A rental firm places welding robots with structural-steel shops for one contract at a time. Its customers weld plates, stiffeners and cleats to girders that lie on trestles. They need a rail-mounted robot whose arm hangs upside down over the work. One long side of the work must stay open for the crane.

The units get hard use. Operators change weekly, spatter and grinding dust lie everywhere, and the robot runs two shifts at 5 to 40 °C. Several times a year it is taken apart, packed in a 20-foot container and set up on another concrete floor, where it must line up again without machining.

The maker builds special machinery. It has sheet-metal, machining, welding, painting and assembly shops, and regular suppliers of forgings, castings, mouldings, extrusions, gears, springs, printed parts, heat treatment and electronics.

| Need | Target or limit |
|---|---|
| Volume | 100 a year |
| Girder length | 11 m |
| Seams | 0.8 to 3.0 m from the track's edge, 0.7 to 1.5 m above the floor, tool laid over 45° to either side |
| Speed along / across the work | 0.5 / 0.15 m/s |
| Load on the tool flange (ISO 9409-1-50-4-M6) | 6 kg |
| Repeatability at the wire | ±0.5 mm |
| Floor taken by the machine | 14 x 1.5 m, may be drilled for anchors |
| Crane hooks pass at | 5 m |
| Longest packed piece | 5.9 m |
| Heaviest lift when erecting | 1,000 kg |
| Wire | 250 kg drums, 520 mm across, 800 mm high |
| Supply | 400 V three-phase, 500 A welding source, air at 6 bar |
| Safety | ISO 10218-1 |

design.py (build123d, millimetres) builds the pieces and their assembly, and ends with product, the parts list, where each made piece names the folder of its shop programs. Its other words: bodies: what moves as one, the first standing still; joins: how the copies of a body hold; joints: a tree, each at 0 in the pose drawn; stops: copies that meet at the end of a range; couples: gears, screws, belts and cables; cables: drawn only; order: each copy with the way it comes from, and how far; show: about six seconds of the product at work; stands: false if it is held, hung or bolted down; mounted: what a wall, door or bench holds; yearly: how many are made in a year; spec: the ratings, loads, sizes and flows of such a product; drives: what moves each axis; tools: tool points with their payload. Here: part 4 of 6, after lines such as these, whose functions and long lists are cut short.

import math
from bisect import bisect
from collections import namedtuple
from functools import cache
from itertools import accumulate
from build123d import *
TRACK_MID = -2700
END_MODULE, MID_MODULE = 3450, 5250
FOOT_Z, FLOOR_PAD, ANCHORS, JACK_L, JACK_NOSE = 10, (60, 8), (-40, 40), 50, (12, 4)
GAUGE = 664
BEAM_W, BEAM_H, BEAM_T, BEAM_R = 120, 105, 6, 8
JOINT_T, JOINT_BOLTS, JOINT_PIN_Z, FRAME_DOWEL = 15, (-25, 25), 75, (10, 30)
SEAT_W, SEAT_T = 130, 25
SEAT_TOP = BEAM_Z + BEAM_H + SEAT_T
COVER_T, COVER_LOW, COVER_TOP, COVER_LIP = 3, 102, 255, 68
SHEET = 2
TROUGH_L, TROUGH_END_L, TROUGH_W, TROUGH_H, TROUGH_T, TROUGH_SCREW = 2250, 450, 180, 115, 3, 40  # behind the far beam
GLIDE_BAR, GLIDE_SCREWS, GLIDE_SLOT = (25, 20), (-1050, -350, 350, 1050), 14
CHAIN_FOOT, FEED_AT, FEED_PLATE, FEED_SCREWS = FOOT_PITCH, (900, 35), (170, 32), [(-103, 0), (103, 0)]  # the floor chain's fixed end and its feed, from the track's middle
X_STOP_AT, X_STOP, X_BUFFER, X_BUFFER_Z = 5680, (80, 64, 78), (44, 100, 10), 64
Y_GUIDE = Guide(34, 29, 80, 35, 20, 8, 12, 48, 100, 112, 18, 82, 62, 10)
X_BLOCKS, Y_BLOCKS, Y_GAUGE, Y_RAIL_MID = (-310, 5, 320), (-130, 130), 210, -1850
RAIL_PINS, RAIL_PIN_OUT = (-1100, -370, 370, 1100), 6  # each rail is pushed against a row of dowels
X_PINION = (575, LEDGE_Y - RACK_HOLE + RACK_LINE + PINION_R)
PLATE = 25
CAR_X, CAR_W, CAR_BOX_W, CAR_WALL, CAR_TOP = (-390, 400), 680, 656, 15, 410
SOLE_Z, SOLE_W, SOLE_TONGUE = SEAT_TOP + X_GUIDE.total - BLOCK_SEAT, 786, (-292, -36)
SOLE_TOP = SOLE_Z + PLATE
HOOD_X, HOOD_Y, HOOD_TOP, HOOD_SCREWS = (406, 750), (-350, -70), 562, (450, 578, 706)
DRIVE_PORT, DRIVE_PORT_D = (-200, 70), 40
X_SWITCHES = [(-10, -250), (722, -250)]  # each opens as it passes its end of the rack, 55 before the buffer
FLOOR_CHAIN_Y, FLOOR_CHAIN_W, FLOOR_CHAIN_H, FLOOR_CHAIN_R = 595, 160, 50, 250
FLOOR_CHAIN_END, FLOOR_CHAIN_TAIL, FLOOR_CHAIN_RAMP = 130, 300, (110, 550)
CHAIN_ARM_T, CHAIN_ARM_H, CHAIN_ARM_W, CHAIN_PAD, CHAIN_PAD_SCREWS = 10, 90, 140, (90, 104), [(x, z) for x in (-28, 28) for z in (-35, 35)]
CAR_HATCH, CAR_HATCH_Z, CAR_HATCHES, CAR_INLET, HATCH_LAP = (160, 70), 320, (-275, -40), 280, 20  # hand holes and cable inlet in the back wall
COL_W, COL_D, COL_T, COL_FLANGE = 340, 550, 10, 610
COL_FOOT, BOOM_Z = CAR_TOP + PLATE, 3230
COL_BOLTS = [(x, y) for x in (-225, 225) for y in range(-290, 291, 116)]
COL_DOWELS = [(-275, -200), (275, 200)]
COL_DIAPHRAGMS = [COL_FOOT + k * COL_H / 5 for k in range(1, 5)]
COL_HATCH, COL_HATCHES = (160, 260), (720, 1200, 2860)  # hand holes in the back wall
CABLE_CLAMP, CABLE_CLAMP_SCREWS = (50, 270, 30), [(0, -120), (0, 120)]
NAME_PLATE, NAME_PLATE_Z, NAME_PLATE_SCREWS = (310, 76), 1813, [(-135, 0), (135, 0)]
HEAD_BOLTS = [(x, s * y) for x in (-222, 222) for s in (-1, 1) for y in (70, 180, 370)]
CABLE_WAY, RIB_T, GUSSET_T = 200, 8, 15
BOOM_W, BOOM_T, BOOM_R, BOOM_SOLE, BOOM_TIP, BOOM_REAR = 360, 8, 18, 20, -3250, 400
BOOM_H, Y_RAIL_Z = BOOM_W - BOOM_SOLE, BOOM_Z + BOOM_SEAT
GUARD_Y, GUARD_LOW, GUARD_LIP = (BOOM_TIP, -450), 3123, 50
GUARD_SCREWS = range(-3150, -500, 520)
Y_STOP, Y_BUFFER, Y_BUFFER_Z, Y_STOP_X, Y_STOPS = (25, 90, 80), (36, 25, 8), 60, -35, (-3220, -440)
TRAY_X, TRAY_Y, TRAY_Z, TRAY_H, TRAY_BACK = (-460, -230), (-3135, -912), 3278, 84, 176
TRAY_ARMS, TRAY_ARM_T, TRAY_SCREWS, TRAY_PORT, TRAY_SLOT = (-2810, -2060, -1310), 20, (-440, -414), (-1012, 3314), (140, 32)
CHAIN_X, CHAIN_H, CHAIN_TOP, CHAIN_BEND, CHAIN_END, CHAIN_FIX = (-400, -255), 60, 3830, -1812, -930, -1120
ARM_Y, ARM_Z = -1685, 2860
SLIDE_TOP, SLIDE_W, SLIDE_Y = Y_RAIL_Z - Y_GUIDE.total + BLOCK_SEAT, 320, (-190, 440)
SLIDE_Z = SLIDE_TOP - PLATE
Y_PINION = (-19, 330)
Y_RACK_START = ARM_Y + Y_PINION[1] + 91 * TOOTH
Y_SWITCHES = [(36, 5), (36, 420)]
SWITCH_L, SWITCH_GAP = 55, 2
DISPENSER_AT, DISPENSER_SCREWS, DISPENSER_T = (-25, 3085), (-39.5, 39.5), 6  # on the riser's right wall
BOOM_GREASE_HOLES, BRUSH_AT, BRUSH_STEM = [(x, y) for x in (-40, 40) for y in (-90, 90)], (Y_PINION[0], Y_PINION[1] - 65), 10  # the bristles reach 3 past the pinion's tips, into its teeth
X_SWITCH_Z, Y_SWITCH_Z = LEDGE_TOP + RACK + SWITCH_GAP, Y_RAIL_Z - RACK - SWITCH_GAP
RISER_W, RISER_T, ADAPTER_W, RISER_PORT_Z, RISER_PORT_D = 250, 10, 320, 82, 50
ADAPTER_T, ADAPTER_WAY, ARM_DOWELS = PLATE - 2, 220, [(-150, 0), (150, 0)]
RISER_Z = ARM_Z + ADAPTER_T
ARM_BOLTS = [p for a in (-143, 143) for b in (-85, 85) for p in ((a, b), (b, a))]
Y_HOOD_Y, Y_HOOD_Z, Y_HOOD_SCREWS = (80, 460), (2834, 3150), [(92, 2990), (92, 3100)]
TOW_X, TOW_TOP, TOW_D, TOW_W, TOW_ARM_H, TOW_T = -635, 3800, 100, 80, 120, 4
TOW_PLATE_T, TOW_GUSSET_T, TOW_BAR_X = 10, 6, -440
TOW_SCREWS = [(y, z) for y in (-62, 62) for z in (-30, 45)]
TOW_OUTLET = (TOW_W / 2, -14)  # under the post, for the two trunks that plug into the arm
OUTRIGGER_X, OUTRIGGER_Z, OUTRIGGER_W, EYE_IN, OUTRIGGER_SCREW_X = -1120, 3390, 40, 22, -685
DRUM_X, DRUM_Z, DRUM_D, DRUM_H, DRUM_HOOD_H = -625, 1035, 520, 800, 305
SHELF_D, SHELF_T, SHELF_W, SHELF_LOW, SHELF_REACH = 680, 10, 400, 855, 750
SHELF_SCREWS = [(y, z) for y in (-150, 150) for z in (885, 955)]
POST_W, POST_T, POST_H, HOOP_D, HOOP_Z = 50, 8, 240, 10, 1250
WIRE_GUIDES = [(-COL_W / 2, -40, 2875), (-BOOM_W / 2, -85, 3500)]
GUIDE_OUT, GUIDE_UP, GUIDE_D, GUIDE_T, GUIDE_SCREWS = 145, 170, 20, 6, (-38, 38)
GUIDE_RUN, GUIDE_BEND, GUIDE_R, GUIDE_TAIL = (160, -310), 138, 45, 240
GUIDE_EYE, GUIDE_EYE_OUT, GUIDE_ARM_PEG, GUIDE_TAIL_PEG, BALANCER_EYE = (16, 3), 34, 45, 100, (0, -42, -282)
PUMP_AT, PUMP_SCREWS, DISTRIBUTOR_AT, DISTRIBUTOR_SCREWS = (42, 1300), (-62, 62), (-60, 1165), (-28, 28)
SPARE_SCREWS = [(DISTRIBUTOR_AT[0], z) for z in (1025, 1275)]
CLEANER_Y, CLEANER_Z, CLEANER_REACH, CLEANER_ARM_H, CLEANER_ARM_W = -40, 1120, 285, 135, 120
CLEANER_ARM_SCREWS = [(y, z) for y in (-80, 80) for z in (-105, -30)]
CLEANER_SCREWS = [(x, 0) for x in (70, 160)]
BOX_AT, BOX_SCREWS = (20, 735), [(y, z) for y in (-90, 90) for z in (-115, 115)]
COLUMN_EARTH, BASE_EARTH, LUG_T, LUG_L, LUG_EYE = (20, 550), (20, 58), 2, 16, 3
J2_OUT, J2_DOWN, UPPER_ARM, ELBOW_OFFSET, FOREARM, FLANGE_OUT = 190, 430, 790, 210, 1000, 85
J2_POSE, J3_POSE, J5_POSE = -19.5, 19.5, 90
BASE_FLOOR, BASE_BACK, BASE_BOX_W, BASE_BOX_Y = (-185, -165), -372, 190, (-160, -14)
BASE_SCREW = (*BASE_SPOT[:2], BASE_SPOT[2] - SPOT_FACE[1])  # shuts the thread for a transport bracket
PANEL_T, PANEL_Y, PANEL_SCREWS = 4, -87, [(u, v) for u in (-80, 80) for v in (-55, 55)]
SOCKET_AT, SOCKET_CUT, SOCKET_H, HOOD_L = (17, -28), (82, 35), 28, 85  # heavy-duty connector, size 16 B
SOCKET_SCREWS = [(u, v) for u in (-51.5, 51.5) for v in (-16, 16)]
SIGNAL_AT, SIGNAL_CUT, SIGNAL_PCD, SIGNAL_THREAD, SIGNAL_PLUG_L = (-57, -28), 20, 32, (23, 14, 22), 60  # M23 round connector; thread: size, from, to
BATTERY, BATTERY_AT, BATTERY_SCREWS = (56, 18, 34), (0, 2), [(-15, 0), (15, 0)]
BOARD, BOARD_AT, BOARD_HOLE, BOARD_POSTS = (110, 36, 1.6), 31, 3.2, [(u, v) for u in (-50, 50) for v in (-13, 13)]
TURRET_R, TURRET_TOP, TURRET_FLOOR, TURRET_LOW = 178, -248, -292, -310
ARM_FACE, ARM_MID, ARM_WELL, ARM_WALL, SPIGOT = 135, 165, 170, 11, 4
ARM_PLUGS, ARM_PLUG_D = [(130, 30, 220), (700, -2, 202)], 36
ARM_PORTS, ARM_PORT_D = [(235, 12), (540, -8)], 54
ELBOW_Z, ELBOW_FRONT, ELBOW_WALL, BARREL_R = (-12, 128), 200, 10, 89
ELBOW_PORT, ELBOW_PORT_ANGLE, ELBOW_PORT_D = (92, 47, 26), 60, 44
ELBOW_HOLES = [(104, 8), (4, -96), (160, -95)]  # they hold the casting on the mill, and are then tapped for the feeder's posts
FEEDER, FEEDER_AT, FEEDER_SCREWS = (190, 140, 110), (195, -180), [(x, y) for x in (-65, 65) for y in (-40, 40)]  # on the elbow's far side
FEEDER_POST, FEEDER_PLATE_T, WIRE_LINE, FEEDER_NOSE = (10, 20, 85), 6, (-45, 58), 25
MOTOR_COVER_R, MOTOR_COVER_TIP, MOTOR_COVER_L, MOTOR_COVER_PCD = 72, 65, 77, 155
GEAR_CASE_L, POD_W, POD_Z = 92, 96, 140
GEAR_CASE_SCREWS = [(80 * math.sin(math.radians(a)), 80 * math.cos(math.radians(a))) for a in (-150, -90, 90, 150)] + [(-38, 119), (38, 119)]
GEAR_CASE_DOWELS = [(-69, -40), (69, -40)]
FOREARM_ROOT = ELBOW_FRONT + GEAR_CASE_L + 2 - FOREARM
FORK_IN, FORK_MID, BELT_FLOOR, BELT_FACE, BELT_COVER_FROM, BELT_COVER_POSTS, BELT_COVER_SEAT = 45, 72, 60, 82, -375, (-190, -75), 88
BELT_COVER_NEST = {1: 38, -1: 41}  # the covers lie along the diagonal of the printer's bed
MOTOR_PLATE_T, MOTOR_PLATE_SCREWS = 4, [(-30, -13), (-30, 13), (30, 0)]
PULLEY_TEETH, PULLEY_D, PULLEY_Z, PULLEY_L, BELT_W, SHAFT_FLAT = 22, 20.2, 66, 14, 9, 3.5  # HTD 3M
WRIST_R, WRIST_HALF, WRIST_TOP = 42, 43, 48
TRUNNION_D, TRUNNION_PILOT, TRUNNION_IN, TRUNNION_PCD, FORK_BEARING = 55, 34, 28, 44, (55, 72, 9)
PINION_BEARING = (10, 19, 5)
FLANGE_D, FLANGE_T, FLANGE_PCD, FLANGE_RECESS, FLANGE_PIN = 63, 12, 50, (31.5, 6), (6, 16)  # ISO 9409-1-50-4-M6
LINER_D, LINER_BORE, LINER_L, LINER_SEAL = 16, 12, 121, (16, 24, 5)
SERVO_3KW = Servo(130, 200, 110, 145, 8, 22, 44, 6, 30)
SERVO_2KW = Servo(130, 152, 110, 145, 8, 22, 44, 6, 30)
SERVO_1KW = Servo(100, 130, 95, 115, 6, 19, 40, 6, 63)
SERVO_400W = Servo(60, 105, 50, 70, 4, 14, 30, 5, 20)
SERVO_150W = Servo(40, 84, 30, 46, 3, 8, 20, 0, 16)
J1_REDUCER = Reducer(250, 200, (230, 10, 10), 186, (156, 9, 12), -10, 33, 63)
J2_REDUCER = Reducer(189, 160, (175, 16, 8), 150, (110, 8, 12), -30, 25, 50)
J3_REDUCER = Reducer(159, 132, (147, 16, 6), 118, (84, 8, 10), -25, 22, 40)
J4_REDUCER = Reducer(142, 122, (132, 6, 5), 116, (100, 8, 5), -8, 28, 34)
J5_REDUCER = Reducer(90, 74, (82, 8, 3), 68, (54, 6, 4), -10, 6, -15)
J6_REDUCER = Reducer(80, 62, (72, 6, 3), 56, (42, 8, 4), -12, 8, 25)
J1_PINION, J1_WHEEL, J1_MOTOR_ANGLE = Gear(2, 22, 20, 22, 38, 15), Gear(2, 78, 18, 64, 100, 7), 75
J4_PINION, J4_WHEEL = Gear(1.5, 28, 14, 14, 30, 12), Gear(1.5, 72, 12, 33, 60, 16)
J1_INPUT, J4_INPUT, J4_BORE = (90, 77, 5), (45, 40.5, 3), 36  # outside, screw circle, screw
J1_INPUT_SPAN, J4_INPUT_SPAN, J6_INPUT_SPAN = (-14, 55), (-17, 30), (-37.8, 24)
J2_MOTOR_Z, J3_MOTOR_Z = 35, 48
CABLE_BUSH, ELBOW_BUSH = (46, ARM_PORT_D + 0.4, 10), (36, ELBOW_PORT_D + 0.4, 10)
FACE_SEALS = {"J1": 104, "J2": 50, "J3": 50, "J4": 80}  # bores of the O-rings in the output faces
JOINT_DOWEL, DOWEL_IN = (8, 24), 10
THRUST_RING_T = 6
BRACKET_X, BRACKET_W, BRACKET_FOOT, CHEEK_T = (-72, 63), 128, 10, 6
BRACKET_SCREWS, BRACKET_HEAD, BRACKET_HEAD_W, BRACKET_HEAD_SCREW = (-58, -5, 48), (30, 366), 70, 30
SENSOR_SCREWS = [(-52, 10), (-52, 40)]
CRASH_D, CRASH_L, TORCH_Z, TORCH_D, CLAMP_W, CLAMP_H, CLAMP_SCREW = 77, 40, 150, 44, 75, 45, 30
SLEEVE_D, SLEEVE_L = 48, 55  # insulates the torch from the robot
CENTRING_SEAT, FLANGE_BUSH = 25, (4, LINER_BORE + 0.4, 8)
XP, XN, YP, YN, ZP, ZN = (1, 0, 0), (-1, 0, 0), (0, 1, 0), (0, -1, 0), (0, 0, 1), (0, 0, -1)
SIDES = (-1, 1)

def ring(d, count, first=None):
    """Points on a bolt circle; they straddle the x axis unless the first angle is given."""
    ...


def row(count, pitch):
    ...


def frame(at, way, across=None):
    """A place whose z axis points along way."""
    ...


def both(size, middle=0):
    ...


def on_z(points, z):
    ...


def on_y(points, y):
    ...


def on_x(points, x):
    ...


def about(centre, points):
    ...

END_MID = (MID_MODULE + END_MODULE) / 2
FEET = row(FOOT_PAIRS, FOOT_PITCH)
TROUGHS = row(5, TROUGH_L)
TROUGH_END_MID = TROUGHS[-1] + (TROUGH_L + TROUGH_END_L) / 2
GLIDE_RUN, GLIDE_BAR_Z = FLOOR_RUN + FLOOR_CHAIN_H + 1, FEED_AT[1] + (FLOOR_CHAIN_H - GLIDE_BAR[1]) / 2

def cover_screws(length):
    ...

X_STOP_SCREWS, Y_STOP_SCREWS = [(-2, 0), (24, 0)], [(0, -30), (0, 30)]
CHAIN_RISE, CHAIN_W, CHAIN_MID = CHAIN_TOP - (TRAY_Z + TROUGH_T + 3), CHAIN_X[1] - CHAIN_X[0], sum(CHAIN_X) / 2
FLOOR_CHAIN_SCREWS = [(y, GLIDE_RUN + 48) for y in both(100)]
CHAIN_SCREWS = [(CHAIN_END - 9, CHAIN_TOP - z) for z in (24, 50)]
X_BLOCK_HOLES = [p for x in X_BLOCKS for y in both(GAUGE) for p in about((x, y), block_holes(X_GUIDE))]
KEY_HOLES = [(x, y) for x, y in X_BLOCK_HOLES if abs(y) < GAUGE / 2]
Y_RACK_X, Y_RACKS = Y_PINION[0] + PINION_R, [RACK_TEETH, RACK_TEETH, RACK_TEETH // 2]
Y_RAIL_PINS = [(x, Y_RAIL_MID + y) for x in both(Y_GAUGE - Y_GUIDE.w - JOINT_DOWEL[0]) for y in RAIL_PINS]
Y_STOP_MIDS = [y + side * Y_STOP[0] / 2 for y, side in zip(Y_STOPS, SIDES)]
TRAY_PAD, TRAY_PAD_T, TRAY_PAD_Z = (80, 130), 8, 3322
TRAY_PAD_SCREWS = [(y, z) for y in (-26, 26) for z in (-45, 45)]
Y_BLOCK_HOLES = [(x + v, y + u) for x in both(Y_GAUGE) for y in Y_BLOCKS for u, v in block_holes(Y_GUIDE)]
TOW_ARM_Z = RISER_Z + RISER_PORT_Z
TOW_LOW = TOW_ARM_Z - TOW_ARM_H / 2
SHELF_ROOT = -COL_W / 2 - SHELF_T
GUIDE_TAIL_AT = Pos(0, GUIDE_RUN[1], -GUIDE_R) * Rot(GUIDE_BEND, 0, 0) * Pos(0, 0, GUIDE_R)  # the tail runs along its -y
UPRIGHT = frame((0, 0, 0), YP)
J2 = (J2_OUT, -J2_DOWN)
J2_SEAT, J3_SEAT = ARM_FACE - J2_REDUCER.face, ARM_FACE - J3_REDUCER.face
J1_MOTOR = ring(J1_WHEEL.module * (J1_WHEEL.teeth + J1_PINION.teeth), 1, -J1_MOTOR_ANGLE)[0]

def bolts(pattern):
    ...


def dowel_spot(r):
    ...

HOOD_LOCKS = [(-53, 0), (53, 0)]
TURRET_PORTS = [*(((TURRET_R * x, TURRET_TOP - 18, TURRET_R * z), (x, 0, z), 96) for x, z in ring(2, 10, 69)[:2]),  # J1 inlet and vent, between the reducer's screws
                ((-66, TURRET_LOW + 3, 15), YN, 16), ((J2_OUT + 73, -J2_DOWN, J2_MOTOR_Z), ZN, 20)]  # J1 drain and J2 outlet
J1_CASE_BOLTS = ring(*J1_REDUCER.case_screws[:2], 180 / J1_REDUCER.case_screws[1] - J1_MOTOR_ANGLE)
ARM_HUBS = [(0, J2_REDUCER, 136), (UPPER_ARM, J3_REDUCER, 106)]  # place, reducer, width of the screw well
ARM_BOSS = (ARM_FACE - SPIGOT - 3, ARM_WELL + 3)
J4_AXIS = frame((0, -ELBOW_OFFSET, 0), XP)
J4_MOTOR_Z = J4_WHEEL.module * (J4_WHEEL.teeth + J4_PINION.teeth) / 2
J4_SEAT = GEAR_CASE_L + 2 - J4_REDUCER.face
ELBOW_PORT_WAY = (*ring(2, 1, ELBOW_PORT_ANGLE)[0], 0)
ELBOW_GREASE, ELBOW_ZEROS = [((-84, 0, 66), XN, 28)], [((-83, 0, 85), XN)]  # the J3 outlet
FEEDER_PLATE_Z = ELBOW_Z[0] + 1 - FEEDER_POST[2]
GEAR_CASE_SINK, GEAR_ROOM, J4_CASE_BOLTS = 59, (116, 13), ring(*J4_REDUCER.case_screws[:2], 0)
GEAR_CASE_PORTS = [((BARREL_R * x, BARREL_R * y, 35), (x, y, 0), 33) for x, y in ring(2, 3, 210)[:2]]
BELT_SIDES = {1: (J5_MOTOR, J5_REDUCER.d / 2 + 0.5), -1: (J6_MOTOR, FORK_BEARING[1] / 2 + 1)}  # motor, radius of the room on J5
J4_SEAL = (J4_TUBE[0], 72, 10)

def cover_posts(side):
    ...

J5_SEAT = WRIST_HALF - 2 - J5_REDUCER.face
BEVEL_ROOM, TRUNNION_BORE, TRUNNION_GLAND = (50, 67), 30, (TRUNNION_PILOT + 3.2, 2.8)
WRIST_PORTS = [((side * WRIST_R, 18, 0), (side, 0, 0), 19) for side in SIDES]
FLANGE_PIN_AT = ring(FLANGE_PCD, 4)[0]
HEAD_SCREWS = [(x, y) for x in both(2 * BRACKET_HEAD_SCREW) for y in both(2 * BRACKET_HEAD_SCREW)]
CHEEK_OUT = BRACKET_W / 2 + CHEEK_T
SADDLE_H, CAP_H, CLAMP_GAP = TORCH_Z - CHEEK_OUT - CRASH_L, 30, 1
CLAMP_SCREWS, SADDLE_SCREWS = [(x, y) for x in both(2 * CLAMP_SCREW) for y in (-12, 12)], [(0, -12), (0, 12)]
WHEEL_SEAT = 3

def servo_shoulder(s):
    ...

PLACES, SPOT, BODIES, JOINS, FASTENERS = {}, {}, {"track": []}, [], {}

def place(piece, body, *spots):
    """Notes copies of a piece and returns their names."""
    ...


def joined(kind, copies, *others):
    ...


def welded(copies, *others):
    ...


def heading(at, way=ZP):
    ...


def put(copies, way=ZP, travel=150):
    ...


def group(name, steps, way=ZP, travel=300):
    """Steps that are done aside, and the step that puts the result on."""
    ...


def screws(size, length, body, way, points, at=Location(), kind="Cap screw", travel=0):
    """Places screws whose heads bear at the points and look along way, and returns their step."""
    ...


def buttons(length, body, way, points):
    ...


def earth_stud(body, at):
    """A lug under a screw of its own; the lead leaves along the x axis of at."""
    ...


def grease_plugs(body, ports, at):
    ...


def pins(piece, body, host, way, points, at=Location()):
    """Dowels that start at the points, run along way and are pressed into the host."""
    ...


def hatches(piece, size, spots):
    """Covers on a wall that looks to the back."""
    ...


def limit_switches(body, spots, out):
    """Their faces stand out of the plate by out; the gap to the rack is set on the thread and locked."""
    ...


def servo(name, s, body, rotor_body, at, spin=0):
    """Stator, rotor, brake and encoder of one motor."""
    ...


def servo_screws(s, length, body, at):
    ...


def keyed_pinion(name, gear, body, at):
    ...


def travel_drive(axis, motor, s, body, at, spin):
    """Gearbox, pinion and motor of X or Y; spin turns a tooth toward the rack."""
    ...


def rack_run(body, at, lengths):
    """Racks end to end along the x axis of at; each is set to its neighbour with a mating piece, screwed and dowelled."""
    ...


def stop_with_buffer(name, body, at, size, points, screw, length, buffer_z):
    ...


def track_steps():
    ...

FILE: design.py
def trough_steps():
    at, wall = Pos(TRACK_MID, FLOOR_CHAIN_Y, FOOT_Z), TROUGH_W / 2
    steps = [put(place("End trough", "track", at * Rot(0, 0, 180) * Pos(TROUGH_END_MID, 0, 0)))]
    for x in TROUGHS:
        length = [put(place("Trough" if x else "Feed trough", "track", at * Pos(x, 0, 0)))]
        if x > CHAIN_FOOT:
            for side in (at * Pos(x, 0, GLIDE_BAR_Z) * Rot(0, 0, turn) for turn in (0, 180)):
                length += [put(place("Glide bar", "track", side * Pos(0, wall - TROUGH_T, 0))), screws(6, 16, "track", YP, [(u, wall, 0) for u in GLIDE_SCREWS], side, "Button screw")]
        steps += group(f"trough at {x:g}", length) if x > CHAIN_FOOT else length
    return [*steps, screws(6, 12, "track", ZP, [(x, y, TROUGH_T) for x in FEET[:-1] if x != CHAIN_FOOT for y in both(2 * TROUGH_SCREW)], at, "Button screw"),
            put(place("Floor chain bed", "track", at * Pos(CHAIN_FOOT - 20, 0, TROUGH_T) * Rot(0, 0, 180))),
            screws(6, 12, "track", ZP, [(CHAIN_FOOT, y, TROUGH_T + 2) for y in both(2 * TROUGH_SCREW)], at, "Button screw"),
            put(place("Connector box", "track", at * Pos(FEED_AT[0], wall, FEED_AT[1])), YP, 40),
            screws(6, 12, "track", YN, on_y(about(FEED_AT, FEED_SCREWS), wall - TROUGH_T), at, "Button screw")]


def track_closing_steps():
    """The stops, the covers and the chain's arm go on once the carriage is on its rails."""
    steps = []
    for turn in (0, 180):
        half = Pos(TRACK_MID, 0, SEAT_TOP) * Rot(0, 0, turn)
        for y in both(GAUGE):
            steps += stop_with_buffer("Track", "track", half * Pos(X_STOP_AT + X_STOP[0] / 2, y, 0), X_STOP, X_STOP_SCREWS, 12, 100, X_BUFFER_Z)
    for turn in (0, 180):
        for kind, middle, length in (("Middle", 0, MID_MODULE), ("End", END_MID, END_MODULE), ("End", -END_MID, END_MODULE)):
            at = Pos(TRACK_MID, 0, SEAT_TOP) * Rot(0, 0, turn) * Pos(middle, (GAUGE + SEAT_W) / 2, 0)
            steps += [put(place(f"{kind} cover", "track", at), heading(at, YP), COVER_LIP + 15), screws(6, 12, "track", YP, [(x, COVER_T, -SEAT_T / 2) for x in cover_screws(length)], at, "Button screw")]
    seat = frame((FLOOR_CHAIN_END + CHAIN_ARM_T / 2, CAR_BOX_W / 2, CAR_HATCH_Z), YP)
    plate = place("Chain pad", "carriage", seat)
    return [*steps, put(place("Floor chain loop", "carriage", Pos(0, FLOOR_CHAIN_Y, 0))),
            *group("chain arm", [put(plate), put(welded(place("Chain arm", "carriage", frame((FLOOR_CHAIN_END, 0, 0), XP)), plate), YP)], YP),
            screws(8, 20, "carriage", ZP, on_z(CHAIN_PAD_SCREWS, CHAIN_ARM_T), seat),
            screws(8, 25, "carriage", XP, on_x(about((FLOOR_CHAIN_Y, 0), FLOOR_CHAIN_SCREWS), FLOOR_CHAIN_END + CHAIN_ARM_T))]


def carriage_steps():
    body, (left, right) = "carriage", CAR_X
    sole = place("Carriage sole", body, Pos(0, 0, SOLE_Z))
    sides = welded([place(name, body, frame((0, y, SOLE_TOP), YN))[0] for name, y in zip(("Carriage side", "Carriage back"), both(CAR_BOX_W - CAR_WALL))], sole)
    ends = place("Carriage end", body, frame((left + CAR_WALL / 2, 0, SOLE_TOP), XP)) + place("Carriage drive end", body, frame((right - CAR_WALL / 2, 0, SOLE_TOP), XP))
    ribs = place("Carriage rib", body, *[frame((x, 0, SOLE_TOP), XP) for x in both(COL_W - COL_T)])
    blocks = [(x, y) for x in X_BLOCKS for y in both(GAUGE)]
    top = welded(place("Carriage top", body, Pos(0, 0, CAR_TOP - PLATE)), sides, ends)
    hood = place("Drive hood", body, Pos(0, 0, SOLE_TOP))
    return [*group("carriage", [
        put(sole), put(sides), put(welded(ends + ribs, sole, sides)), put(top), put(welded(place("Apron", body, frame((left - COVER_T, 0, SOLE_Z), XP)), sole), XN),
        put(joined("press", place("Column dowel", body, *[Pos(*p, CAR_TOP - 20) for p in COL_DOWELS]), top)),
        put(place("Track block", body, *[Pos(*p, SEAT_TOP) for p in blocks]), ZN),
        screws(12, 40, body, ZP, on_z(X_BLOCK_HOLES, SOLE_TOP), kind="Hex bolt"),  # the far row is tightened once the carriage is on its rails
        *limit_switches(body, [frame((*p, X_SWITCH_Z), ZN) for p in X_SWITCHES], SOLE_Z - X_SWITCH_Z)], XP, 3900),
        put(joined("press", place("Hole cap", body, *[Pos(x, y, CAR_TOP) for x, y in KEY_HOLES if abs(x) > COL_FLANGE / 2]), top), ZP, 20),
        *hatches("Carriage hatch", CAR_HATCH, [(x, CAR_BOX_W / 2, CAR_HATCH_Z) for x in CAR_HATCHES]),
        *travel_drive("X", "Servo 2 kW", SERVO_2KW, body, frame((*X_PINION, SOLE_TOP), ZN), 90),
        *group("drive hood", [put(hood), put(welded(place("Drive hood lid", body, Pos(0, 0, SOLE_TOP)), hood), YP, 320)], ZP, 350),
        buttons(12, body, ZP, [(x, HOOD_Y[1] + 20, SOLE_TOP + SHEET) for x in HOOD_SCREWS])]


def column_steps():
    body, w, d, head_z = "carriage", COL_W / 2, COL_D / 2, BOOM_Z - PLATE
    left, right = (place(name, body, frame((x, 0, COL_FOOT), XP)) for name, x in zip(("Column left", "Column right"), both(COL_W - COL_T)))
    front, back = (place(name, body, frame((0, y, COL_FOOT), YN)) for name, y in zip(("Column front", "Column back"), both(COL_D - COL_T)))
    foot, head = place("Column foot", body, Pos(0, 0, CAR_TOP)), place("Column head", body, Pos(0, 0, head_z))
    steps = [put(left), put(welded(front + back, left, right), XP),
             put(welded(place("Column diaphragm", body, *[Pos(0, 0, z) for z in COL_DIAPHRAGMS]), left, front, back), XP, 400),
             put(right, XP), put(welded(foot, left, right, front, back), ZN), put(welded(head, left, right, front, back))]
    for side, face, flank in ((-1, front, left), (1, back, right)):
        out, wide = (0, side, 0), (side, 0, 0)
        steps += [put(welded(place("Foot gusset", body, *[frame((x, side * d, COL_FOOT), wide, out) for x in both(270)]), foot, face), out),
                  put(welded(place("Head gusset", body, *[frame((x, side * d, head_z), (-side, 0, 0), out) for x in both(270)]), head, face), out),
                  put(welded(place("Side gusset", body, *[frame((side * w, y, head_z), out, wide) for y in both(440)]), head, flank), wide)]
    for z, hole in zip(COL_DIAPHRAGMS[::3], COL_HATCHES[1:]):
        way_out = [[0, 0, hole - z - 50], [0, COL_D, 0]]
        steps += [{"put": place("Cable clamp", body, Pos(0, 0, z + RIB_T)), "path": way_out},
                  {"put": screws(8, 40, body, ZP, on_z(CABLE_CLAMP_SCREWS, z + RIB_T + CABLE_CLAMP[2]))["put"], "path": way_out}]
    return [*group("column", steps), screws(20, 50, body, ZP, on_z(COL_BOLTS, COL_FOOT)), *hatches("Column hatch", COL_HATCH, [(0, d, z) for z in COL_HATCHES]),
            put(place("Name plate", body, frame((0, -d, NAME_PLATE_Z), YN)), YN), buttons(12, body, YN, on_y(about((0, NAME_PLATE_Z), NAME_PLATE_SCREWS), -d - SHEET) + on_y(SPARE_SCREWS, -d))]


def boom_steps():
    body, at, deck = "carriage", Pos(0, 0, BOOM_Z), BOOM_Z + BOOM_SOLE
    sole, left, right = (place(name, body, at) for name in ("Boom sole", "Boom left", "Boom right"))
    steps = [put(sole), put(welded(left, sole)), put(welded(place("Boom diaphragm", body, *[frame((0, y, deck), YN) for y in (270, -270, -850, -1680, -2450)]), sole, left), XP, 400),
             put(welded(right, sole, left), XP, 300)]
    for side, half, y in ((-1, left, BOOM_TIP + RIB_T / 2), (1, right, BOOM_REAR - RIB_T / 2)):
        steps += [put(welded(place("Boom cap", body, frame((0, y, deck), YN)), sole, left, right), (0, side, 0)),
                  put(welded(place("Boom gusset", body, *[frame((side * BOOM_W / 2, v, deck), (0, -side, 0), (side, 0, 0)) for v in row(3, 290)]), sole, half)),
                  put(welded(place("Lifting boss", body, *[Pos(side * 128, v, BOOM_Z + BOOM_W) for v in (-2650, -950)]), half))]
    rails = [frame((x, Y_RAIL_MID, Y_RAIL_Z), ZN, YP) for x in both(Y_GAUGE)]
    steps += [pins("Joint dowel", body, sole, ZN, on_z(Y_RAIL_PINS, Y_RAIL_Z + JOINT_DOWEL[1] - RAIL_PIN_OUT)),
              put(place("Boom rail", body, *rails), ZN), *[screws(8, 30, body, ZP, [(x, 0, Y_GUIDE.h - Y_GUIDE.sink) for x in row(Y_GUIDE.count, Y_GUIDE.pitch)], rail) for rail in rails],
              *rack_run(body, frame((Y_RACK_X, Y_RACK_START, Y_RAIL_Z), ZN, YN), Y_RACKS), *slide_steps()]
    for side, y in zip(SIDES, Y_STOP_MIDS):
        steps += stop_with_buffer("Boom", body, frame((Y_STOP_X, y, BOOM_Z), ZN, (0, side, 0)), Y_STOP, Y_STOP_SCREWS, 10, 100, Y_BUFFER_Z)
    for side in SIDES:
        spot = Pos(side * BOOM_W / 2, sum(GUARD_Y) / 2, GUARD_LOW) * Rot(0, 0, 90 - 90 * side)
        guard = place("Rail guard", body, spot)
        ends = place("Guard end", body, *[spot * frame((0, y, 0), YN) for y in both(GUARD_Y[1] - GUARD_Y[0] - COVER_T)])
        steps += [*group(f"guard {guard[0][-1]}", [put(guard), put(welded(ends, guard))], (side, 0, 0)),
                  buttons(12, body, (side, 0, 0), [(side * (BOOM_W / 2 + COVER_T), y, BOOM_Z + BOOM_SOLE / 2) for y in GUARD_SCREWS])]
    return [*group("boom", steps), screws(20, 45, body, ZP, on_z(HEAD_BOLTS, deck))]


def slide_steps():
    body, at = "slide", Pos(0, ARM_Y, 0)
    plate, riser = place("Slide plate", body, at * Pos(0, 0, SLIDE_Z)), place("Riser", body, at * Pos(0, 0, RISER_Z))
    inner = [(x, y) for x, y in Y_BLOCK_HOLES if max(abs(x), abs(y)) < RISER_W / 2]
    return [*group("slide", [
        put(plate), put(welded(riser, plate), ZN), put(welded(place("Arm adapter", body, at * Pos(0, 0, ARM_Z)), riser), ZN),
        put(place("Grease brush", body, at * Pos(*BRUSH_AT, SLIDE_TOP))),
        put(place("Boom block", body, *[at * frame((x, y, Y_RAIL_Z), ZN, YP) for x in both(Y_GAUGE) for y in Y_BLOCKS])),
        screws(10, 35, body, ZN, on_z(inner, SLIDE_Z), at, travel=SLIDE_TOP - ARM_Z + 20),  # the right row is tightened once the slide is on its rails
        *[{"put": screws(10, 35, body, ZN, on_z([p for p in Y_BLOCK_HOLES if p not in inner and side * p[1] > 0], SLIDE_Z), at)["put"], "path": [[0, 0, -40], [0, side * 400, 0]]} for side in SIDES],
        *limit_switches(body, [at * Pos(*p, Y_SWITCH_Z) for p in Y_SWITCHES], Y_SWITCH_Z - SLIDE_TOP),
        put(place("Grease dispenser", body, at * frame((RISER_W / 2, *DISPENSER_AT), XP)), XP),
        buttons(16, body, XP, [(RISER_W / 2 + DISPENSER_T, ARM_Y + DISPENSER_AT[0] + y, DISPENSER_AT[1]) for y in DISPENSER_SCREWS])], YN, 2100),
        *travel_drive("Y", "Servo 1.3 kW", SERVO_1KW, body, at * Pos(*Y_PINION, SLIDE_Z), 0)]


def hanging_steps():
    """The arm is lifted on to its dowels. An angle wrench tightens its screws, 260 under the slide plate, before the hood goes on."""
    body, at = "slide", Pos(0, ARM_Y, 0)
    hood = place("Slide hood", body, at * Pos(0, 0, Y_HOOD_Z[0]))
    cheeks = welded(place("Slide hood side", body, *[at * frame((x, 0, Y_HOOD_Z[0]), XP) for x in both(RISER_W + SHEET)]), hood)
    return [screws(16, 45, body, ZP, on_z(ARM_BOLTS, RISER_Z), at), *group("slide hood", [put(hood), put(cheeks[:1], XN), put(cheeks[1:], XP)], YP, 420),
            *[screws(6, 12, body, (side, 0, 0), on_x(Y_HOOD_SCREWS, side * (RISER_W / 2 + SHEET)), at, "Button screw") for side in SIDES]]


def chain_steps():
    """The tray on the boom, and the frame by which the slide tows the chain."""
    steps, wall, face = [], -BOOM_W / 2, -RISER_W / 2 - TOW_PLATE_T
    for y in TRAY_ARMS:
        plate = place("Tray pad", "carriage", frame((wall - TRAY_PAD_T, y, TRAY_PAD_Z), XP))
        steps += [*group(f"tray arm {plate[0][-1]}", [put(plate), put(welded(place("Tray arm", "carriage", frame((0, y, TRAY_Z), YN)), plate), XN)], XN),
                  screws(8, 16, "carriage", XN, on_x(about((y, TRAY_PAD_Z), TRAY_PAD_SCREWS), wall - TRAY_PAD_T))]
    plate = place("Tow plate", "slide", frame((face, ARM_Y, TOW_ARM_Z), XP))
    arm = place("Tow arm", "slide", Pos(TOW_X, ARM_Y, TOW_ARM_Z))
    post = place("Tow post", "slide", frame((TOW_X + TOW_W / 2, ARM_Y, TOW_LOW), XP, ZP))
    head = place("Tow head", "slide", frame((TOW_X, ARM_Y, TOW_TOP - TOW_W / 2), ZN))
    eye = Pos(OUTRIGGER_X + EYE_IN, ARM_Y, OUTRIGGER_Z - OUTRIGGER_W / 2)
    return [*steps, put(place("Chain tray", "carriage", Pos(0, 0, TRAY_Z))), buttons(12, "carriage", ZP, [(x, y, TRAY_Z + TROUGH_T) for x in TRAY_SCREWS for y in TRAY_ARMS]),
            put(place("Boom chain bed", "carriage", Pos(CHAIN_MID, CHAIN_FIX, TRAY_Z + TROUGH_T) * Rot(0, 0, -90))),
            buttons(12, "carriage", ZP, [(x, CHAIN_FIX + 20, TRAY_Z + TROUGH_T + 2) for x in TRAY_SCREWS]),
            put(place("Nut M6", "carriage", *[frame((x, CHAIN_FIX + 20, TRAY_Z), ZN) for x in TRAY_SCREWS]), ZN, 30),
            *group("tow frame", [put(arm), put(welded(plate, arm), XP), put(welded(post, arm)), put(welded(head, post)),
                                 put(welded(place("Tow gusset", "slide", frame((TOW_X + TOW_W, ARM_Y, TOW_TOP - TOW_W), YP)), post, head), YN),
                                 put(welded(place("Tow bar", "slide", Pos(TOW_BAR_X, CHAIN_END, CHAIN_TOP)), head), XP),
                                 put(welded(place("Outrigger", "slide", Pos(OUTRIGGER_X, ARM_Y, OUTRIGGER_Z)), post), XN)], XN),
            screws(8, 20, "slide", XN, on_x(about((ARM_Y, TOW_ARM_Z), TOW_SCREWS), face)),
            put(place("Boom chain loop", "slide", Pos(CHAIN_MID, CHAIN_BEND, CHAIN_TOP - CHAIN_RISE / 2) * Rot(0, 0, -90)), YN, 1000),
            buttons(16, "slide", XN, on_x(CHAIN_SCREWS, TOW_BAR_X)),
            put(place("Balancer", "slide", eye), ZN), {"put": place("Nut M8", "slide", eye * Pos(0, 0, TOW_T)), "path": [[0, 0, 12], [-80, 0, 0]]},
            screws(8, 16, "slide", ZP, [(OUTRIGGER_SCREW_X, ARM_Y, OUTRIGGER_Z + OUTRIGGER_W / 2)]),
            put(joined("press", place("Cable bush", "slide", Pos(TOW_X, ARM_Y, TOW_LOW - 3) * Pos(*TOW_OUTLET)), arm), ZN, 20)]


def fitting_steps():
    """What rides on the column: drum, wire guides, lubrication, torch cleaner and junction box."""
    body, w, d = "carriage", COL_W / 2, COL_D / 2
    back = place("Shelf back", body, frame((SHELF_ROOT, 0, SHELF_LOW), XP))
    cheeks = welded(place("Shelf cheek", body, *[frame((SHELF_ROOT, y, SHELF_LOW), YN) for y in both(SHELF_W - 3 * SHELF_T)]), back)
    plate = welded(place("Shelf plate", body, Pos(DRUM_X, 0, DRUM_Z)), cheeks)
    posts = welded(place("Shelf post", body, *[Pos(DRUM_X, 0, DRUM_Z - SHELF_T) * Rot(0, 0, a) * frame((SHELF_D / 2 - POST_T, 0, 0), XP) for a in range(0, 360, 90)]), plate)
    drum, hood = place("Drum", body, Pos(DRUM_X, 0, DRUM_Z)), place("Drum hood", body, Pos(DRUM_X, 0, DRUM_Z + DRUM_H))
    steps = [*group("shelf", [put(back), put(cheeks, XN), put(welded(place("Shelf bar", body, frame((SHELF_ROOT - SHELF_REACH + SHELF_T / 2, 0, DRUM_Z - SHELF_T), XP)), cheeks), XN),
                              put(plate), put(posts), put(welded(place("Hoop", body, Pos(DRUM_X, 0, HOOP_Z)), posts))], XN),
             screws(10, 20, body, XN, on_x(SHELF_SCREWS, SHELF_ROOT), travel=800), put(joined("rests", drum, plate), ZP, 300), put(joined("rests", hood, drum)),
             put(joined("press", place("Wire outlet", body, Pos(DRUM_X, 0, DRUM_Z + DRUM_H + DRUM_HOOD_H)), hood))]  # held by its own nut inside the hood
    for x, y, z in WIRE_GUIDES:
        foot = place("Guide plate", body, frame((x - GUIDE_T, y, z), XP))
        arm = welded(place("Guide arm", body, frame((x, y, z), YN)), foot)
        tube = welded(place("Guide tube", body, Pos(x - GUIDE_OUT, y, z + GUIDE_UP)), arm)
        rear, tail = SPOT[tube[0]] * frame((0, GUIDE_RUN[0], 0), YP), SPOT[tube[0]] * GUIDE_TAIL_AT
        steps += [*group(f"wire guide {foot[0][-1]}", [put(foot), put(arm, XN), put(tube, XN), put(joined("press", place("Guide eye", body, rear), tube), YP, 15),
                                                       put(joined("press", place("Tube plug", body, tail * frame((0, -GUIDE_TAIL, 0), YN)), tube), heading(tail, YN), 15),
                                                       pins("Long dowel", body, arm, YP, [(x - GUIDE_OUT, y - SHELF_T / 2, z + GUIDE_ARM_PEG)]),
                                                       pins("Long dowel", body, tube, ZP, [(0, -GUIDE_TAIL_PEG, -GUIDE_D / 2)], tail)], XN),
                  buttons(16, body, XN, [(x - GUIDE_T, y, z + v) for v in GUIDE_SCREWS])]
    seat = Pos(w, CLEANER_Y, CLEANER_Z)
    foot = place("Cleaner plate", body, seat * frame((0, 0, 0), XP))
    return [*steps, put(place("Grease pump", body, Pos(PUMP_AT[0], -d, PUMP_AT[1])), YN), buttons(16, body, YN, [(PUMP_AT[0] + x, -d - 6, PUMP_AT[1]) for x in PUMP_SCREWS]),
            put(place("Grease distributor", body, frame((DISTRIBUTOR_AT[0], -d, DISTRIBUTOR_AT[1]), YN)), YN),
            screws(6, 35, body, YN, [(DISTRIBUTOR_AT[0], -d - 22, DISTRIBUTOR_AT[1] + z) for z in DISTRIBUTOR_SCREWS]),
            *group("cleaner bracket", [put(foot), put(welded(place("Cleaner arm", body, seat * Pos(0, 0, 0)), foot), XP)], XP),
            screws(8, 20, body, XP, on_x(CLEANER_ARM_SCREWS, SHELF_T), seat),
            put(place("Torch cleaner", body, seat)), screws(8, 25, body, ZP, on_z(CLEANER_SCREWS, 10), seat),
            put(place("Nut M8", body, *[seat * frame(p, ZN) for p in on_z(CLEANER_SCREWS, -BEAM_T)]), ZN, 20),
            put(place("Junction box", body, frame((w, *BOX_AT), XP)), XP), buttons(12, body, XP, on_x(about(BOX_AT, BOX_SCREWS), w + 3)), *earth_stud(body, frame((w, *COLUMN_EARTH), XP, ZP))]


BASE = frame((0, ARM_Y, ARM_Z), YN)
UPPER = BASE * Pos(*J2) * Rot(0, 0, J2_POSE - 90)
ELBOW = UPPER * Pos(UPPER_ARM, 0, 0) * Rot(0, 0, 90 + J3_POSE)
FORK = ELBOW * Pos(FOREARM, -ELBOW_OFFSET, 0)
WRIST = FORK * Rot(0, 0, J5_POSE - 90)
J1_AT, J1_MOTOR_AT = BASE * frame((0, TURRET_TOP, 0), YP), BASE * frame((J1_MOTOR[0], TURRET_LOW, J1_MOTOR[1]), YP)
GEAR_CASE = ELBOW * J4_AXIS * Pos(0, 0, ELBOW_FRONT)
PANEL = BASE * frame((BASE_BACK, PANEL_Y, 0), XN, ZP)


def reducer(joint, at, case_body, output_body, input_body, turn=0, sealed=None, output_turn=0):
    """The steps that make a reducer ready: its three parts, the O-rings on its pilot and in its output face, and the pin that clocks the next link."""
    spot = at * Rot(0, 0, turn)
    steps = [put(place(f"{joint} reducer case", case_body, spot) + place(f"{joint} reducer output", output_body, at * Rot(0, 0, output_turn)) + place(f"{joint} reducer input", input_body, spot))]
    if sealed:
        steps.append(put(place(f"{joint} O ring", case_body, at * Pos(0, 0, -5)), heading(at, ZN), 40))
    if joint in FACE_SEALS:
        steps.append(put(place(f"{joint} face O ring", output_body, at * Pos(0, 0, sealed.face - 0.8)), heading(at), 40))
        steps.append(pins("Diamond pin", output_body, [f"{joint} reducer output-1"], ZP, [(*dowel_spot(sealed), sealed.face - DOWEL_IN)], at * Rot(0, 0, output_turn)))
    return steps


def shoulder_steps():
    """J1 and J2 are built on the turret, and the base goes on last."""
    up, down, turned_at = heading(J1_AT), heading(J1_AT, ZN), J1_AT * Rot(0, 0, J1_MOTOR_ANGLE)
    wheel_z = J1_INPUT_SPAN[0] + WHEEL_SEAT - J1_WHEEL.face - J1_WHEEL.hub_l
    spin = J1_MOTOR_ANGLE + 180 + 180 / J1_PINION.teeth
    turret, base, panel = place("Turret", "turret", BASE), place("Base", "slide", BASE), place("Connector panel", "slide", PANEL)
    posts = about((0, BOARD_AT), BOARD_POSTS)
    return [put(turret), put(joined("press", place("J1 tube", "turret", BASE * frame((0, TURRET_FLOOR - 16, 0), YP)), turret), up, 80),
            put(joined("press", place("Cable bush", "turret", SPOT["J1 tube-1"]), ["J1 tube-1"]), down, 300),
            *group("J1 reducer", [*reducer("J1", J1_AT, "turret", "slide", "J1 wheel", J1_MOTOR_ANGLE, J1_REDUCER),
                                  put(place("J1 wheel", "J1 wheel", turned_at * Pos(0, 0, wheel_z)), down),
                                  screws(5, 35, "J1 wheel", ZN, on_z(ring(J1_INPUT[1], 6), wheel_z), turned_at)], up),
            screws(10, 50, "turret", YP, on_y(J1_CASE_BOLTS, TURRET_TOP + J1_REDUCER.flange), BASE),
            *group("J1 motor", [put(servo("Servo 3 kW", SERVO_3KW, "turret", "J1 rotor", J1_MOTOR_AT, spin)),
                                *keyed_pinion("J1 pinion", J1_PINION, "J1 rotor", J1_MOTOR_AT * Pos(0, 0, servo_shoulder(SERVO_3KW)) * Rot(0, 0, spin))], down),
            servo_screws(SERVO_3KW, 20, "turret", J1_MOTOR_AT),
            *cycloidal_joint("J2", J2_REDUCER, "Servo 3 kW", SERVO_3KW, "turret", BASE * Pos(*J2), J2_SEAT, J2_MOTOR_Z, 40, 20), *grease_plugs("turret", TURRET_PORTS, BASE),
            *group("base", [put(base), put(joined("press", place("J1 seal", "slide", BASE * frame((0, BASE_FLOOR[0], 0), YP)), base), down),
                            pins("Frame dowel", "slide", base, YP, on_y(ARM_DOWELS, -FRAME_DOWEL[1] / 2), BASE), screws(10, 20, "slide", ZP, [BASE_SCREW], BASE),
                            *group("panel", [put(panel), put(joined("press", place("Board post", "slide", *[PANEL * frame((*p, PANEL_T), ZN) for p in posts]), panel), heading(PANEL)),
                                             put(place("Encoder board", "slide", PANEL * frame((0, BOARD_AT, PANEL_T - 10), ZN)), heading(PANEL, ZN)),
                                             screws(3, 8, "slide", ZN, on_z(posts, PANEL_T - 10 - BOARD[2]), PANEL),
                                             put(place("Encoder battery", "slide", PANEL * frame((*BATTERY_AT, 0), ZN)), heading(PANEL, ZN)),
                                             screws(4, 12, "slide", ZP, on_z(about(BATTERY_AT, BATTERY_SCREWS), PANEL_T), PANEL),
                                             put(place("Socket", "slide", PANEL * Pos(*SOCKET_AT, PANEL_T)) + place("Signal socket", "slide", PANEL * Pos(*SIGNAL_AT, PANEL_T)), heading(PANEL)),
                                             screws(4, 8, "slide", ZP, on_z(about(SOCKET_AT, SOCKET_SCREWS), PANEL_T + 4), PANEL),
                                             screws(3, 8, "slide", ZP, on_z(about(SIGNAL_AT, ring(SIGNAL_PCD, 4)), PANEL_T + 4), PANEL)], heading(PANEL)),
                            screws(5, 12, "slide", ZP, on_z(PANEL_SCREWS, PANEL_T), PANEL)], up),
            screws(12, 40, "slide", YP, on_y(bolts(J1_REDUCER.out_screws), BASE_FLOOR[1]), BASE),
            *earth_stud("slide", BASE * frame((BASE_EARTH[0], BASE_FLOOR[1], BASE_EARTH[1]), YP, XN))]


def cycloidal_joint(joint, r, motor, s, body, axis, seat, motor_z, case_screw, motor_screw):
    at, back = axis * Pos(0, 0, seat), axis * Pos(0, 0, motor_z)
    return [*group(f"{joint} reducer", reducer(joint, at, body, "upper arm", f"{joint} rotor", sealed=r, output_turn=J2_POSE - 90), heading(at)),
            screws(r.case_screws[2], case_screw, body, ZP, on_z(bolts(r.case_screws), r.flange), at),
            put(servo(motor, s, body, f"{joint} rotor", back), heading(at, ZN), 200), servo_screws(s, motor_screw, body, back),
            screws(6, 40, f"{joint} rotor", ZP, [(0, 0, s.reach + 28)], back)]


def elbow_steps():
    arm, far = place("Upper arm", "upper arm", UPPER), ELBOW * frame((0, 0, ELBOW_Z[0]), ZN)
    elbow, port = place("Elbow", "elbow", ELBOW), ELBOW * frame(ELBOW_PORT, ELBOW_PORT_WAY)
    return [put(arm, heading(UPPER)), put(joined("press", place("Core plug", "upper arm", *[UPPER * Pos(*p) for p in ARM_PLUGS]), arm), heading(UPPER)),
            put(joined("press", place("Cable bush", "upper arm", *[UPPER * Pos(*p, ARM_FACE + 1) for p in ARM_PORTS]), arm), heading(UPPER, ZN)),
            put(place("J2 thrust ring", "upper arm", UPPER * Pos(0, 0, ARM_WELL)), heading(UPPER)),
            screws(12, 65, "upper arm", ZP, on_z(bolts(J2_REDUCER.out_screws), ARM_WELL + THRUST_RING_T), UPPER),
            *group("elbow", [put(elbow), put(joined("press", place("Elbow bush", "elbow", port * Pos(0, 0, -ELBOW_BUSH[2] - 1)), elbow), heading(port), 40),
                             *cycloidal_joint("J3", J3_REDUCER, "Servo 1.3 kW", SERVO_1KW, "elbow", ELBOW, J3_SEAT, J3_MOTOR_Z, 35, 20), *grease_plugs("elbow", ELBOW_GREASE, ELBOW),
                             put(place("Motor cover", "elbow", far), heading(far)), screws(4, 12, "elbow", ZP, on_z(ring(MOTOR_COVER_PCD, 4), 4), far)], heading(far)),
            put(place("J3 thrust ring", "upper arm", UPPER * Pos(UPPER_ARM, 0, ARM_WELL)), heading(UPPER)),
            screws(10, 60, "upper arm", ZP, on_z(about((UPPER_ARM, 0), bolts(J3_REDUCER.out_screws)), ARM_WELL + THRUST_RING_T), UPPER),
            screws(8, 16, "upper arm", ZP, [(x, 0, ARM_BOSS[1]) for x, _, _ in ARM_HUBS], UPPER)]


def pulley(body, at, way):
    return [put(place("Pulley", body, at), way), screws(3, 5, body, XP, [(SHAFT_FLAT + 5, 0, PULLEY_L / 2)], at, "Set screw")]

def wrist_steps():
    """J6 is built in the wrist housing; the J5 reducer and the trunnion then hold it in the fork."""
    j6, j5, far = WRIST * frame((0, WRIST_TOP, 0), YP), FORK * Pos(0, 0, J5_SEAT), WRIST * frame((0, 0, 0), ZN)
    flange = j6 * Pos(0, 0, J6_REDUCER.face)
    housing = place("Wrist housing", "wrist", WRIST)
    trunnion, shaft = place("Trunnion", "wrist", far), place("Bevel pinion", "J6 shaft", far)
    bearings = [joined("glue", place("Pinion bearing outer", "wrist", far * Pos(0, 0, z)), trunnion) + joined("press", place("Pinion bearing inner", "J6 shaft", far * Pos(0, 0, z)), shaft)
                for z in (TRUNNION_IN, BELT_FLOOR - PINION_BEARING[2])]
    ring_at = far * Pos(0, 0, FORK_IN + 2)
    fork_bearing = joined("press", place("Fork bearing inner", "wrist", ring_at), trunnion) + joined("glue", place("Fork bearing outer", "forearm", ring_at), ["Forearm-1"])
    liner = joined("press", place("Cable liner", "wrist", WRIST * frame((0, -WRIST_R, 0), YP)), housing)
    steps = [*group("wrist", [put(housing), put(liner, heading(j6)), put(joined("press", place("Flange bush", "wrist", SPOT[liner[0]]), liner), heading(j6, ZN), 20),
                              put(place("Trunnion O ring", "wrist", far * Pos(0, 0, WRIST_HALF - TRUNNION_GLAND[1] / 2)), heading(far), 10), *grease_plugs("wrist", WRIST_PORTS, WRIST),
                              *group("J6 reducer", [*reducer("J6", j6, "wrist", "flange", "J6 wave", sealed=J6_REDUCER),
                                                    put(joined("press", place("Bevel wheel", "J6 wave", WRIST * UPRIGHT), ["J6 reducer input-1"]), heading(j6, ZN))], heading(j6)),
                              screws(3, 16, "wrist", ZP, on_z(bolts(J6_REDUCER.case_screws), J6_REDUCER.flange), j6),
                              put(place("Tool flange", "flange", flange), heading(j6)), screws(4, 16, "flange", ZP, on_z(bolts(J6_REDUCER.out_screws), FLANGE_T - 5), flange),
                              put(joined("press", place("Liner seal", "flange", flange * Pos(0, 0, LINER_SEAL[2]) * Rot(180, 0, 0)), ["Tool flange-1"]), heading(j6))], heading(j6)),
             put(reducer("J5", j5, "forearm", "wrist", "J5 wave")[0]["put"], heading(j5)),
             screws(3, 16, "forearm", ZP, on_z(bolts(J5_REDUCER.case_screws), J5_REDUCER.flange), j5), screws(4, 30, "wrist", ZP, on_z(bolts(J5_REDUCER.out_screws), J5_REDUCER.flange), j5),
             *group("trunnion", [put(trunnion), put(fork_bearing, heading(j5)),
                                 *group("bevel pinion", [put(shaft), put(bearings[0], heading(far))], heading(j5)), put(bearings[1], heading(far))], heading(far)),  # both bearings are pressed on with the pinion's head on the anvil
             screws(4, 25, "wrist", ZP, on_z(ring(TRUNNION_PCD, 4), BELT_FLOOR), far)]
    steps.append(put(place("Pinion spacer", "J6 shaft", far * Pos(0, 0, BELT_FLOOR)), heading(far)))
    for side, joint, driven in ((1, "J5", "J5 wave"), (-1, "J6", "J6 shaft")):
        motor, way = BELT_SIDES[side][0], (0, 0, side)
        at, out = FORK * frame((*motor, side * BELT_FLOOR), way), heading(FORK, way)
        steps += [*group(f"{joint} motor", [put(servo("Servo 150 W", SERVO_150W, "forearm", f"{joint} rotor", at)), put(place("Motor plate", "forearm", at), out), servo_screws(SERVO_150W, 10, "forearm", at)], out),
                  screws(4, 12, "forearm", ZP, on_z(MOTOR_PLATE_SCREWS, MOTOR_PLATE_T), at),
                  *pulley(driven, FORK * frame((0, 0, side * PULLEY_Z), way), out), put(place(f"{joint} belt", "forearm", FORK * Pos(0, 0, side * (PULLEY_Z + PULLEY_L / 2))), out),
                  *pulley(f"{joint} rotor", at * frame((0, 0, PULLEY_Z + PULLEY_L - BELT_FLOOR), ZN), out),  # its flange is outside, so the belt is guided on both edges
                  put(place("Near belt cover" if side > 0 else "Far belt cover", "forearm", FORK * Rot(0, 0, -BELT_COVER_NEST[side])), out),
                  screws(4, 35, "forearm", way, on_z(cover_posts(side), side * BELT_COVER_SEAT), FORK)]
    return steps


def forearm_steps():
    at, motor, back = GEAR_CASE * Pos(0, 0, J4_SEAT), GEAR_CASE * Pos(0, J4_MOTOR_Z, 0), heading(GEAR_CASE, ZN)
    wheel = at * Rot(0, 0, 90) * Pos(0, 0, J4_INPUT_SPAN[0] + WHEEL_SEAT - J4_WHEEL.face - J4_WHEEL.hub_l)
    spin, case = 270 + 180 / J4_PINION.teeth, place("Gear case", "elbow", GEAR_CASE)
    return [*group("forearm", [
        put(place("Forearm", "forearm", FORK)), *wrist_steps(),
        put(joined("press", place("J4 seal", "forearm", FORK * frame((FOREARM_ROOT + J4_SEAL[2], 0, 0), XN)), ["Forearm-1"]), back),
        *group("J4 reducer", reducer("J4", at, "elbow", "forearm", "J4 wheel", 90, J4_REDUCER), back),
        screws(5, 55, "forearm", ZN, on_z(bolts(J4_REDUCER.out_screws), J4_REDUCER.rear), at),
        put(place("J4 wheel", "J4 wheel", wheel), back), screws(3, 35, "J4 wheel", ZN, on_z(ring(J4_INPUT[1], 6), 0), wheel),
        put(case, back), screws(5, 35, "elbow", ZN, on_z(J4_CASE_BOLTS, 40), GEAR_CASE), put(joined("press", place("J4 tube", "elbow", GEAR_CASE), case), back),
        *[pins(pin, "elbow", case, ZN, [(*p, DOWEL_IN + 1)], GEAR_CASE) for pin, p in zip(("Joint dowel", "Diamond pin"), GEAR_CASE_DOWELS)], *grease_plugs("elbow", GEAR_CASE_PORTS, GEAR_CASE),
        *group("J4 motor", [put(servo("Servo 400 W", SERVO_400W, "elbow", "J4 rotor", motor, spin)),
                            *keyed_pinion("J4 pinion", J4_PINION, "J4 rotor", motor * Pos(0, 0, servo_shoulder(SERVO_400W)) * Rot(0, 0, spin))], back),
        servo_screws(SERVO_400W, 12, "elbow", motor)], heading(GEAR_CASE)),
        *[{"put": screws(6, 45, "elbow", ZP, [(x, y, GEAR_CASE_L - GEAR_CASE_SINK)], GEAR_CASE)["put"], "path": [heading(GEAR_CASE, (0, 0, 130)), heading(GEAR_CASE, (2 * x, 2 * y, 0))]} for x, y in GEAR_CASE_SCREWS]]


def tool_steps():
    body, foot, clamp = "flange", WRIST * frame((0, FLANGE_OUT, 0), YP), WRIST * Pos(*BRACKET_HEAD, TORCH_Z)
    near, corners, mid = heading(WRIST), about(BRACKET_HEAD, HEAD_SCREWS), FLANGE_OUT + BRACKET_FOOT / 2
    plate, cheeks = place("Bracket foot", body, foot), place("Bracket cheek", body, *[WRIST * Pos(0, 0, z) for z in both(BRACKET_W + CHEEK_T)])
    sensor = foot * Pos(SENSOR_SCREWS[0][0], -(SENSOR_SCREWS[0][1] + SENSOR_SCREWS[1][1]) / 2, BRACKET_FOOT)
    sleeve = joined("clamp", place("Torch sleeve", body, clamp * frame((0, -SLEEVE_L / 2, 0), YP)), ["Torch saddle-1", "Torch cap-1"])
    spigot = joined("press", place("Centring ring", body, foot), plate)
    return [*group("bracket foot", [put(plate), put(spigot, heading(foot, ZN), 30),
                                    put(joined("press", place("Flange bush", body, foot * Pos(0, 0, BRACKET_FOOT - FLANGE_BUSH[2])), spigot), heading(foot), 20),
                                    put(joined("press", place("Flange dowel", body, foot * Pos(*FLANGE_PIN_AT, BRACKET_FOOT - FLANGE_PIN[1])), plate), heading(foot), 30),
                                    put(place("Seam sensor", body, sensor), heading(foot)), screws(4, 16, body, YN, on_y(SENSOR_SCREWS, FLANGE_OUT), WRIST)], heading(foot)),
            screws(6, 20, body, ZP, on_z(ring(FLANGE_PCD, 4, 0), BRACKET_FOOT), foot),
            put(cheeks[:1], heading(WRIST, ZN)), screws(4, 16, body, ZN, [(x, mid, -CHEEK_OUT) for x in BRACKET_SCREWS], WRIST),
            put(place("Bracket head", body, WRIST * Pos(*BRACKET_HEAD)), near), screws(4, 16, body, ZN, on_z(corners, -CHEEK_OUT), WRIST),
            put(cheeks[1:], near), screws(4, 16, body, ZP, [(x, mid, CHEEK_OUT) for x in BRACKET_SCREWS], WRIST),
            put(place("Collision sensor", body, WRIST * Pos(*BRACKET_HEAD, CHEEK_OUT)), near), screws(4, 20, body, ZP, on_z(corners, CHEEK_OUT + 5), WRIST),
            put(place("Torch saddle", body, clamp), near), screws(5, 20, body, ZP, on_z(SADDLE_SCREWS, 10 - SADDLE_H), clamp),
            *group("torch", [put(joined("clamp", place("Torch", body, WRIST * Pos(BRACKET_HEAD[0], 0, TORCH_Z)), sleeve)), put(sleeve, heading(WRIST, YN), 200)], near),
            put(place("Torch cap", body, clamp), near), screws(5, 40, body, ZP, on_z(CLAMP_SCREWS, CAP_H), clamp)]


FEEDER_SEAT = ELBOW * Pos(*FEEDER_AT, FEEDER_PLATE_Z - FEEDER_PLATE_T)


def dressing_steps():
    """The wire feeder goes on the elbow, and the trunks are plugged in."""
    far, hood = heading(ELBOW, ZN), PANEL * Pos(*SOCKET_AT, PANEL_T + SOCKET_H)
    return [put(place("Feeder post", "elbow", *[ELBOW * Pos(*p, FEEDER_PLATE_Z) for p in ELBOW_HOLES]), far),
            *group("feeder", [put(place("Feeder plate", "elbow", ELBOW * Pos(0, 0, FEEDER_PLATE_Z))), put(place("Wire feeder", "elbow", FEEDER_SEAT), far),
                              screws(6, 16, "elbow", ZP, on_z(FEEDER_SCREWS, FEEDER_PLATE_T), FEEDER_SEAT, "Button screw")], far),
            screws(8, 110, "elbow", ZN, on_z(ELBOW_HOLES, FEEDER_PLATE_Z - FEEDER_PLATE_T), ELBOW),
            put(place("Power plug", "slide", hood) + place("Signal plug", "slide", SPOT["Signal socket-1"]), heading(PANEL), 40), screws(4, 16, "slide", ZP, on_z(HOOD_LOCKS, 6), hood)]


ORDER = [*track_steps(), *carriage_steps(), *track_closing_steps(), *column_steps(), *boom_steps(),
         *group("arm", [*shoulder_steps(), *elbow_steps(), *forearm_steps()], ZN), *hanging_steps(), *chain_steps(), *fitting_steps(), *tool_steps(), *dressing_steps()]


# ======== Cables and hoses. They run inside the frame, the chains and the links, but for the wire conduit, the torch cable, the leads to base and cleaner, and the loops behind the arm

Corner = namedtuple("Corner", "body at radius")
BEND = 3.1  # bend radius where a cable lies still, in diameters; in the chains it is 11 or more
ARM_BEND, PACK_BEND, TORCH_CABLE_BEND, CONDUIT_BEND = 36, 62, 160, 350
TORCH_CABLE, CONDUIT, SENSOR_CABLE, GREASE_LINE, EARTH_LEAD = 28, 10, 4, 4, 4
JACKET, HOSE_GREY, SOCKET_BACK, PLUG_FACE = "#dcdad4 plastic", "#6b6b69 plastic", 14, 11
ON_SLIDE, BEHIND_PANEL = Pos(0, ARM_Y, TOW_ARM_Z), BASE * Pos(BASE_BACK, PANEL_Y, 0)
CAR_RUN, BOOM_RUN = SOLE_TOP + DRIVE_PORT[1], BOOM_Z + BOOM_SOLE + 150
X_SWITCH_TOP, Y_SWITCH_LOW = X_SWITCH_Z + SWITCH_L, Y_SWITCH_Z - SWITCH_L - TOW_ARM_Z

# Diameter; lane in the floor chain; x into the carriage; y in the column; x in the boom chain; x and z along the tow bar; y and z in the tow head; x in the tow post
Trunk = namedtuple("Trunk", "d floor inlet column boom bar head post", defaults=[None] * 4)
POWER = Trunk(22, -62, 324, -62, -270, (-425, 3815), (-30, 3784), -600)
HOSES = Trunk(20, -36, 299, -26, -292, (-426, 3792), (-8, 3762), -600)
WELDING = Trunk(19, -11, 276, 8, -312, (-427, 3762), (14, 3742), -600)
SIGNAL = Trunk(10, 25, 258, 36, -333, (-408, 3803), (-39, 3758), -580)
Y_CABLE = Trunk(10, 40, 245, 56, -345, (-408, 3790), (-39, 3746), -569)
Y_SWITCH_LEADS = [Trunk(SENSOR_CABLE, None, None, 70, -358, (-404, 3780), (-29, 3737), -564), Trunk(SENSOR_CABLE, None, None, 80, -364, (-404, 3774), (-23, 3732), -564)]
X_CABLE, FIELD, AIR = Trunk(12, 9, 345, DRIVE_PORT[0] + 5), Trunk(8, 54, 233, 68), Trunk(6, 66, 223, 80)


def via(body, *points, at=Location(), radius=0):
    return [Corner(body, (at * Pos(*p)).position, radius) for p in points]
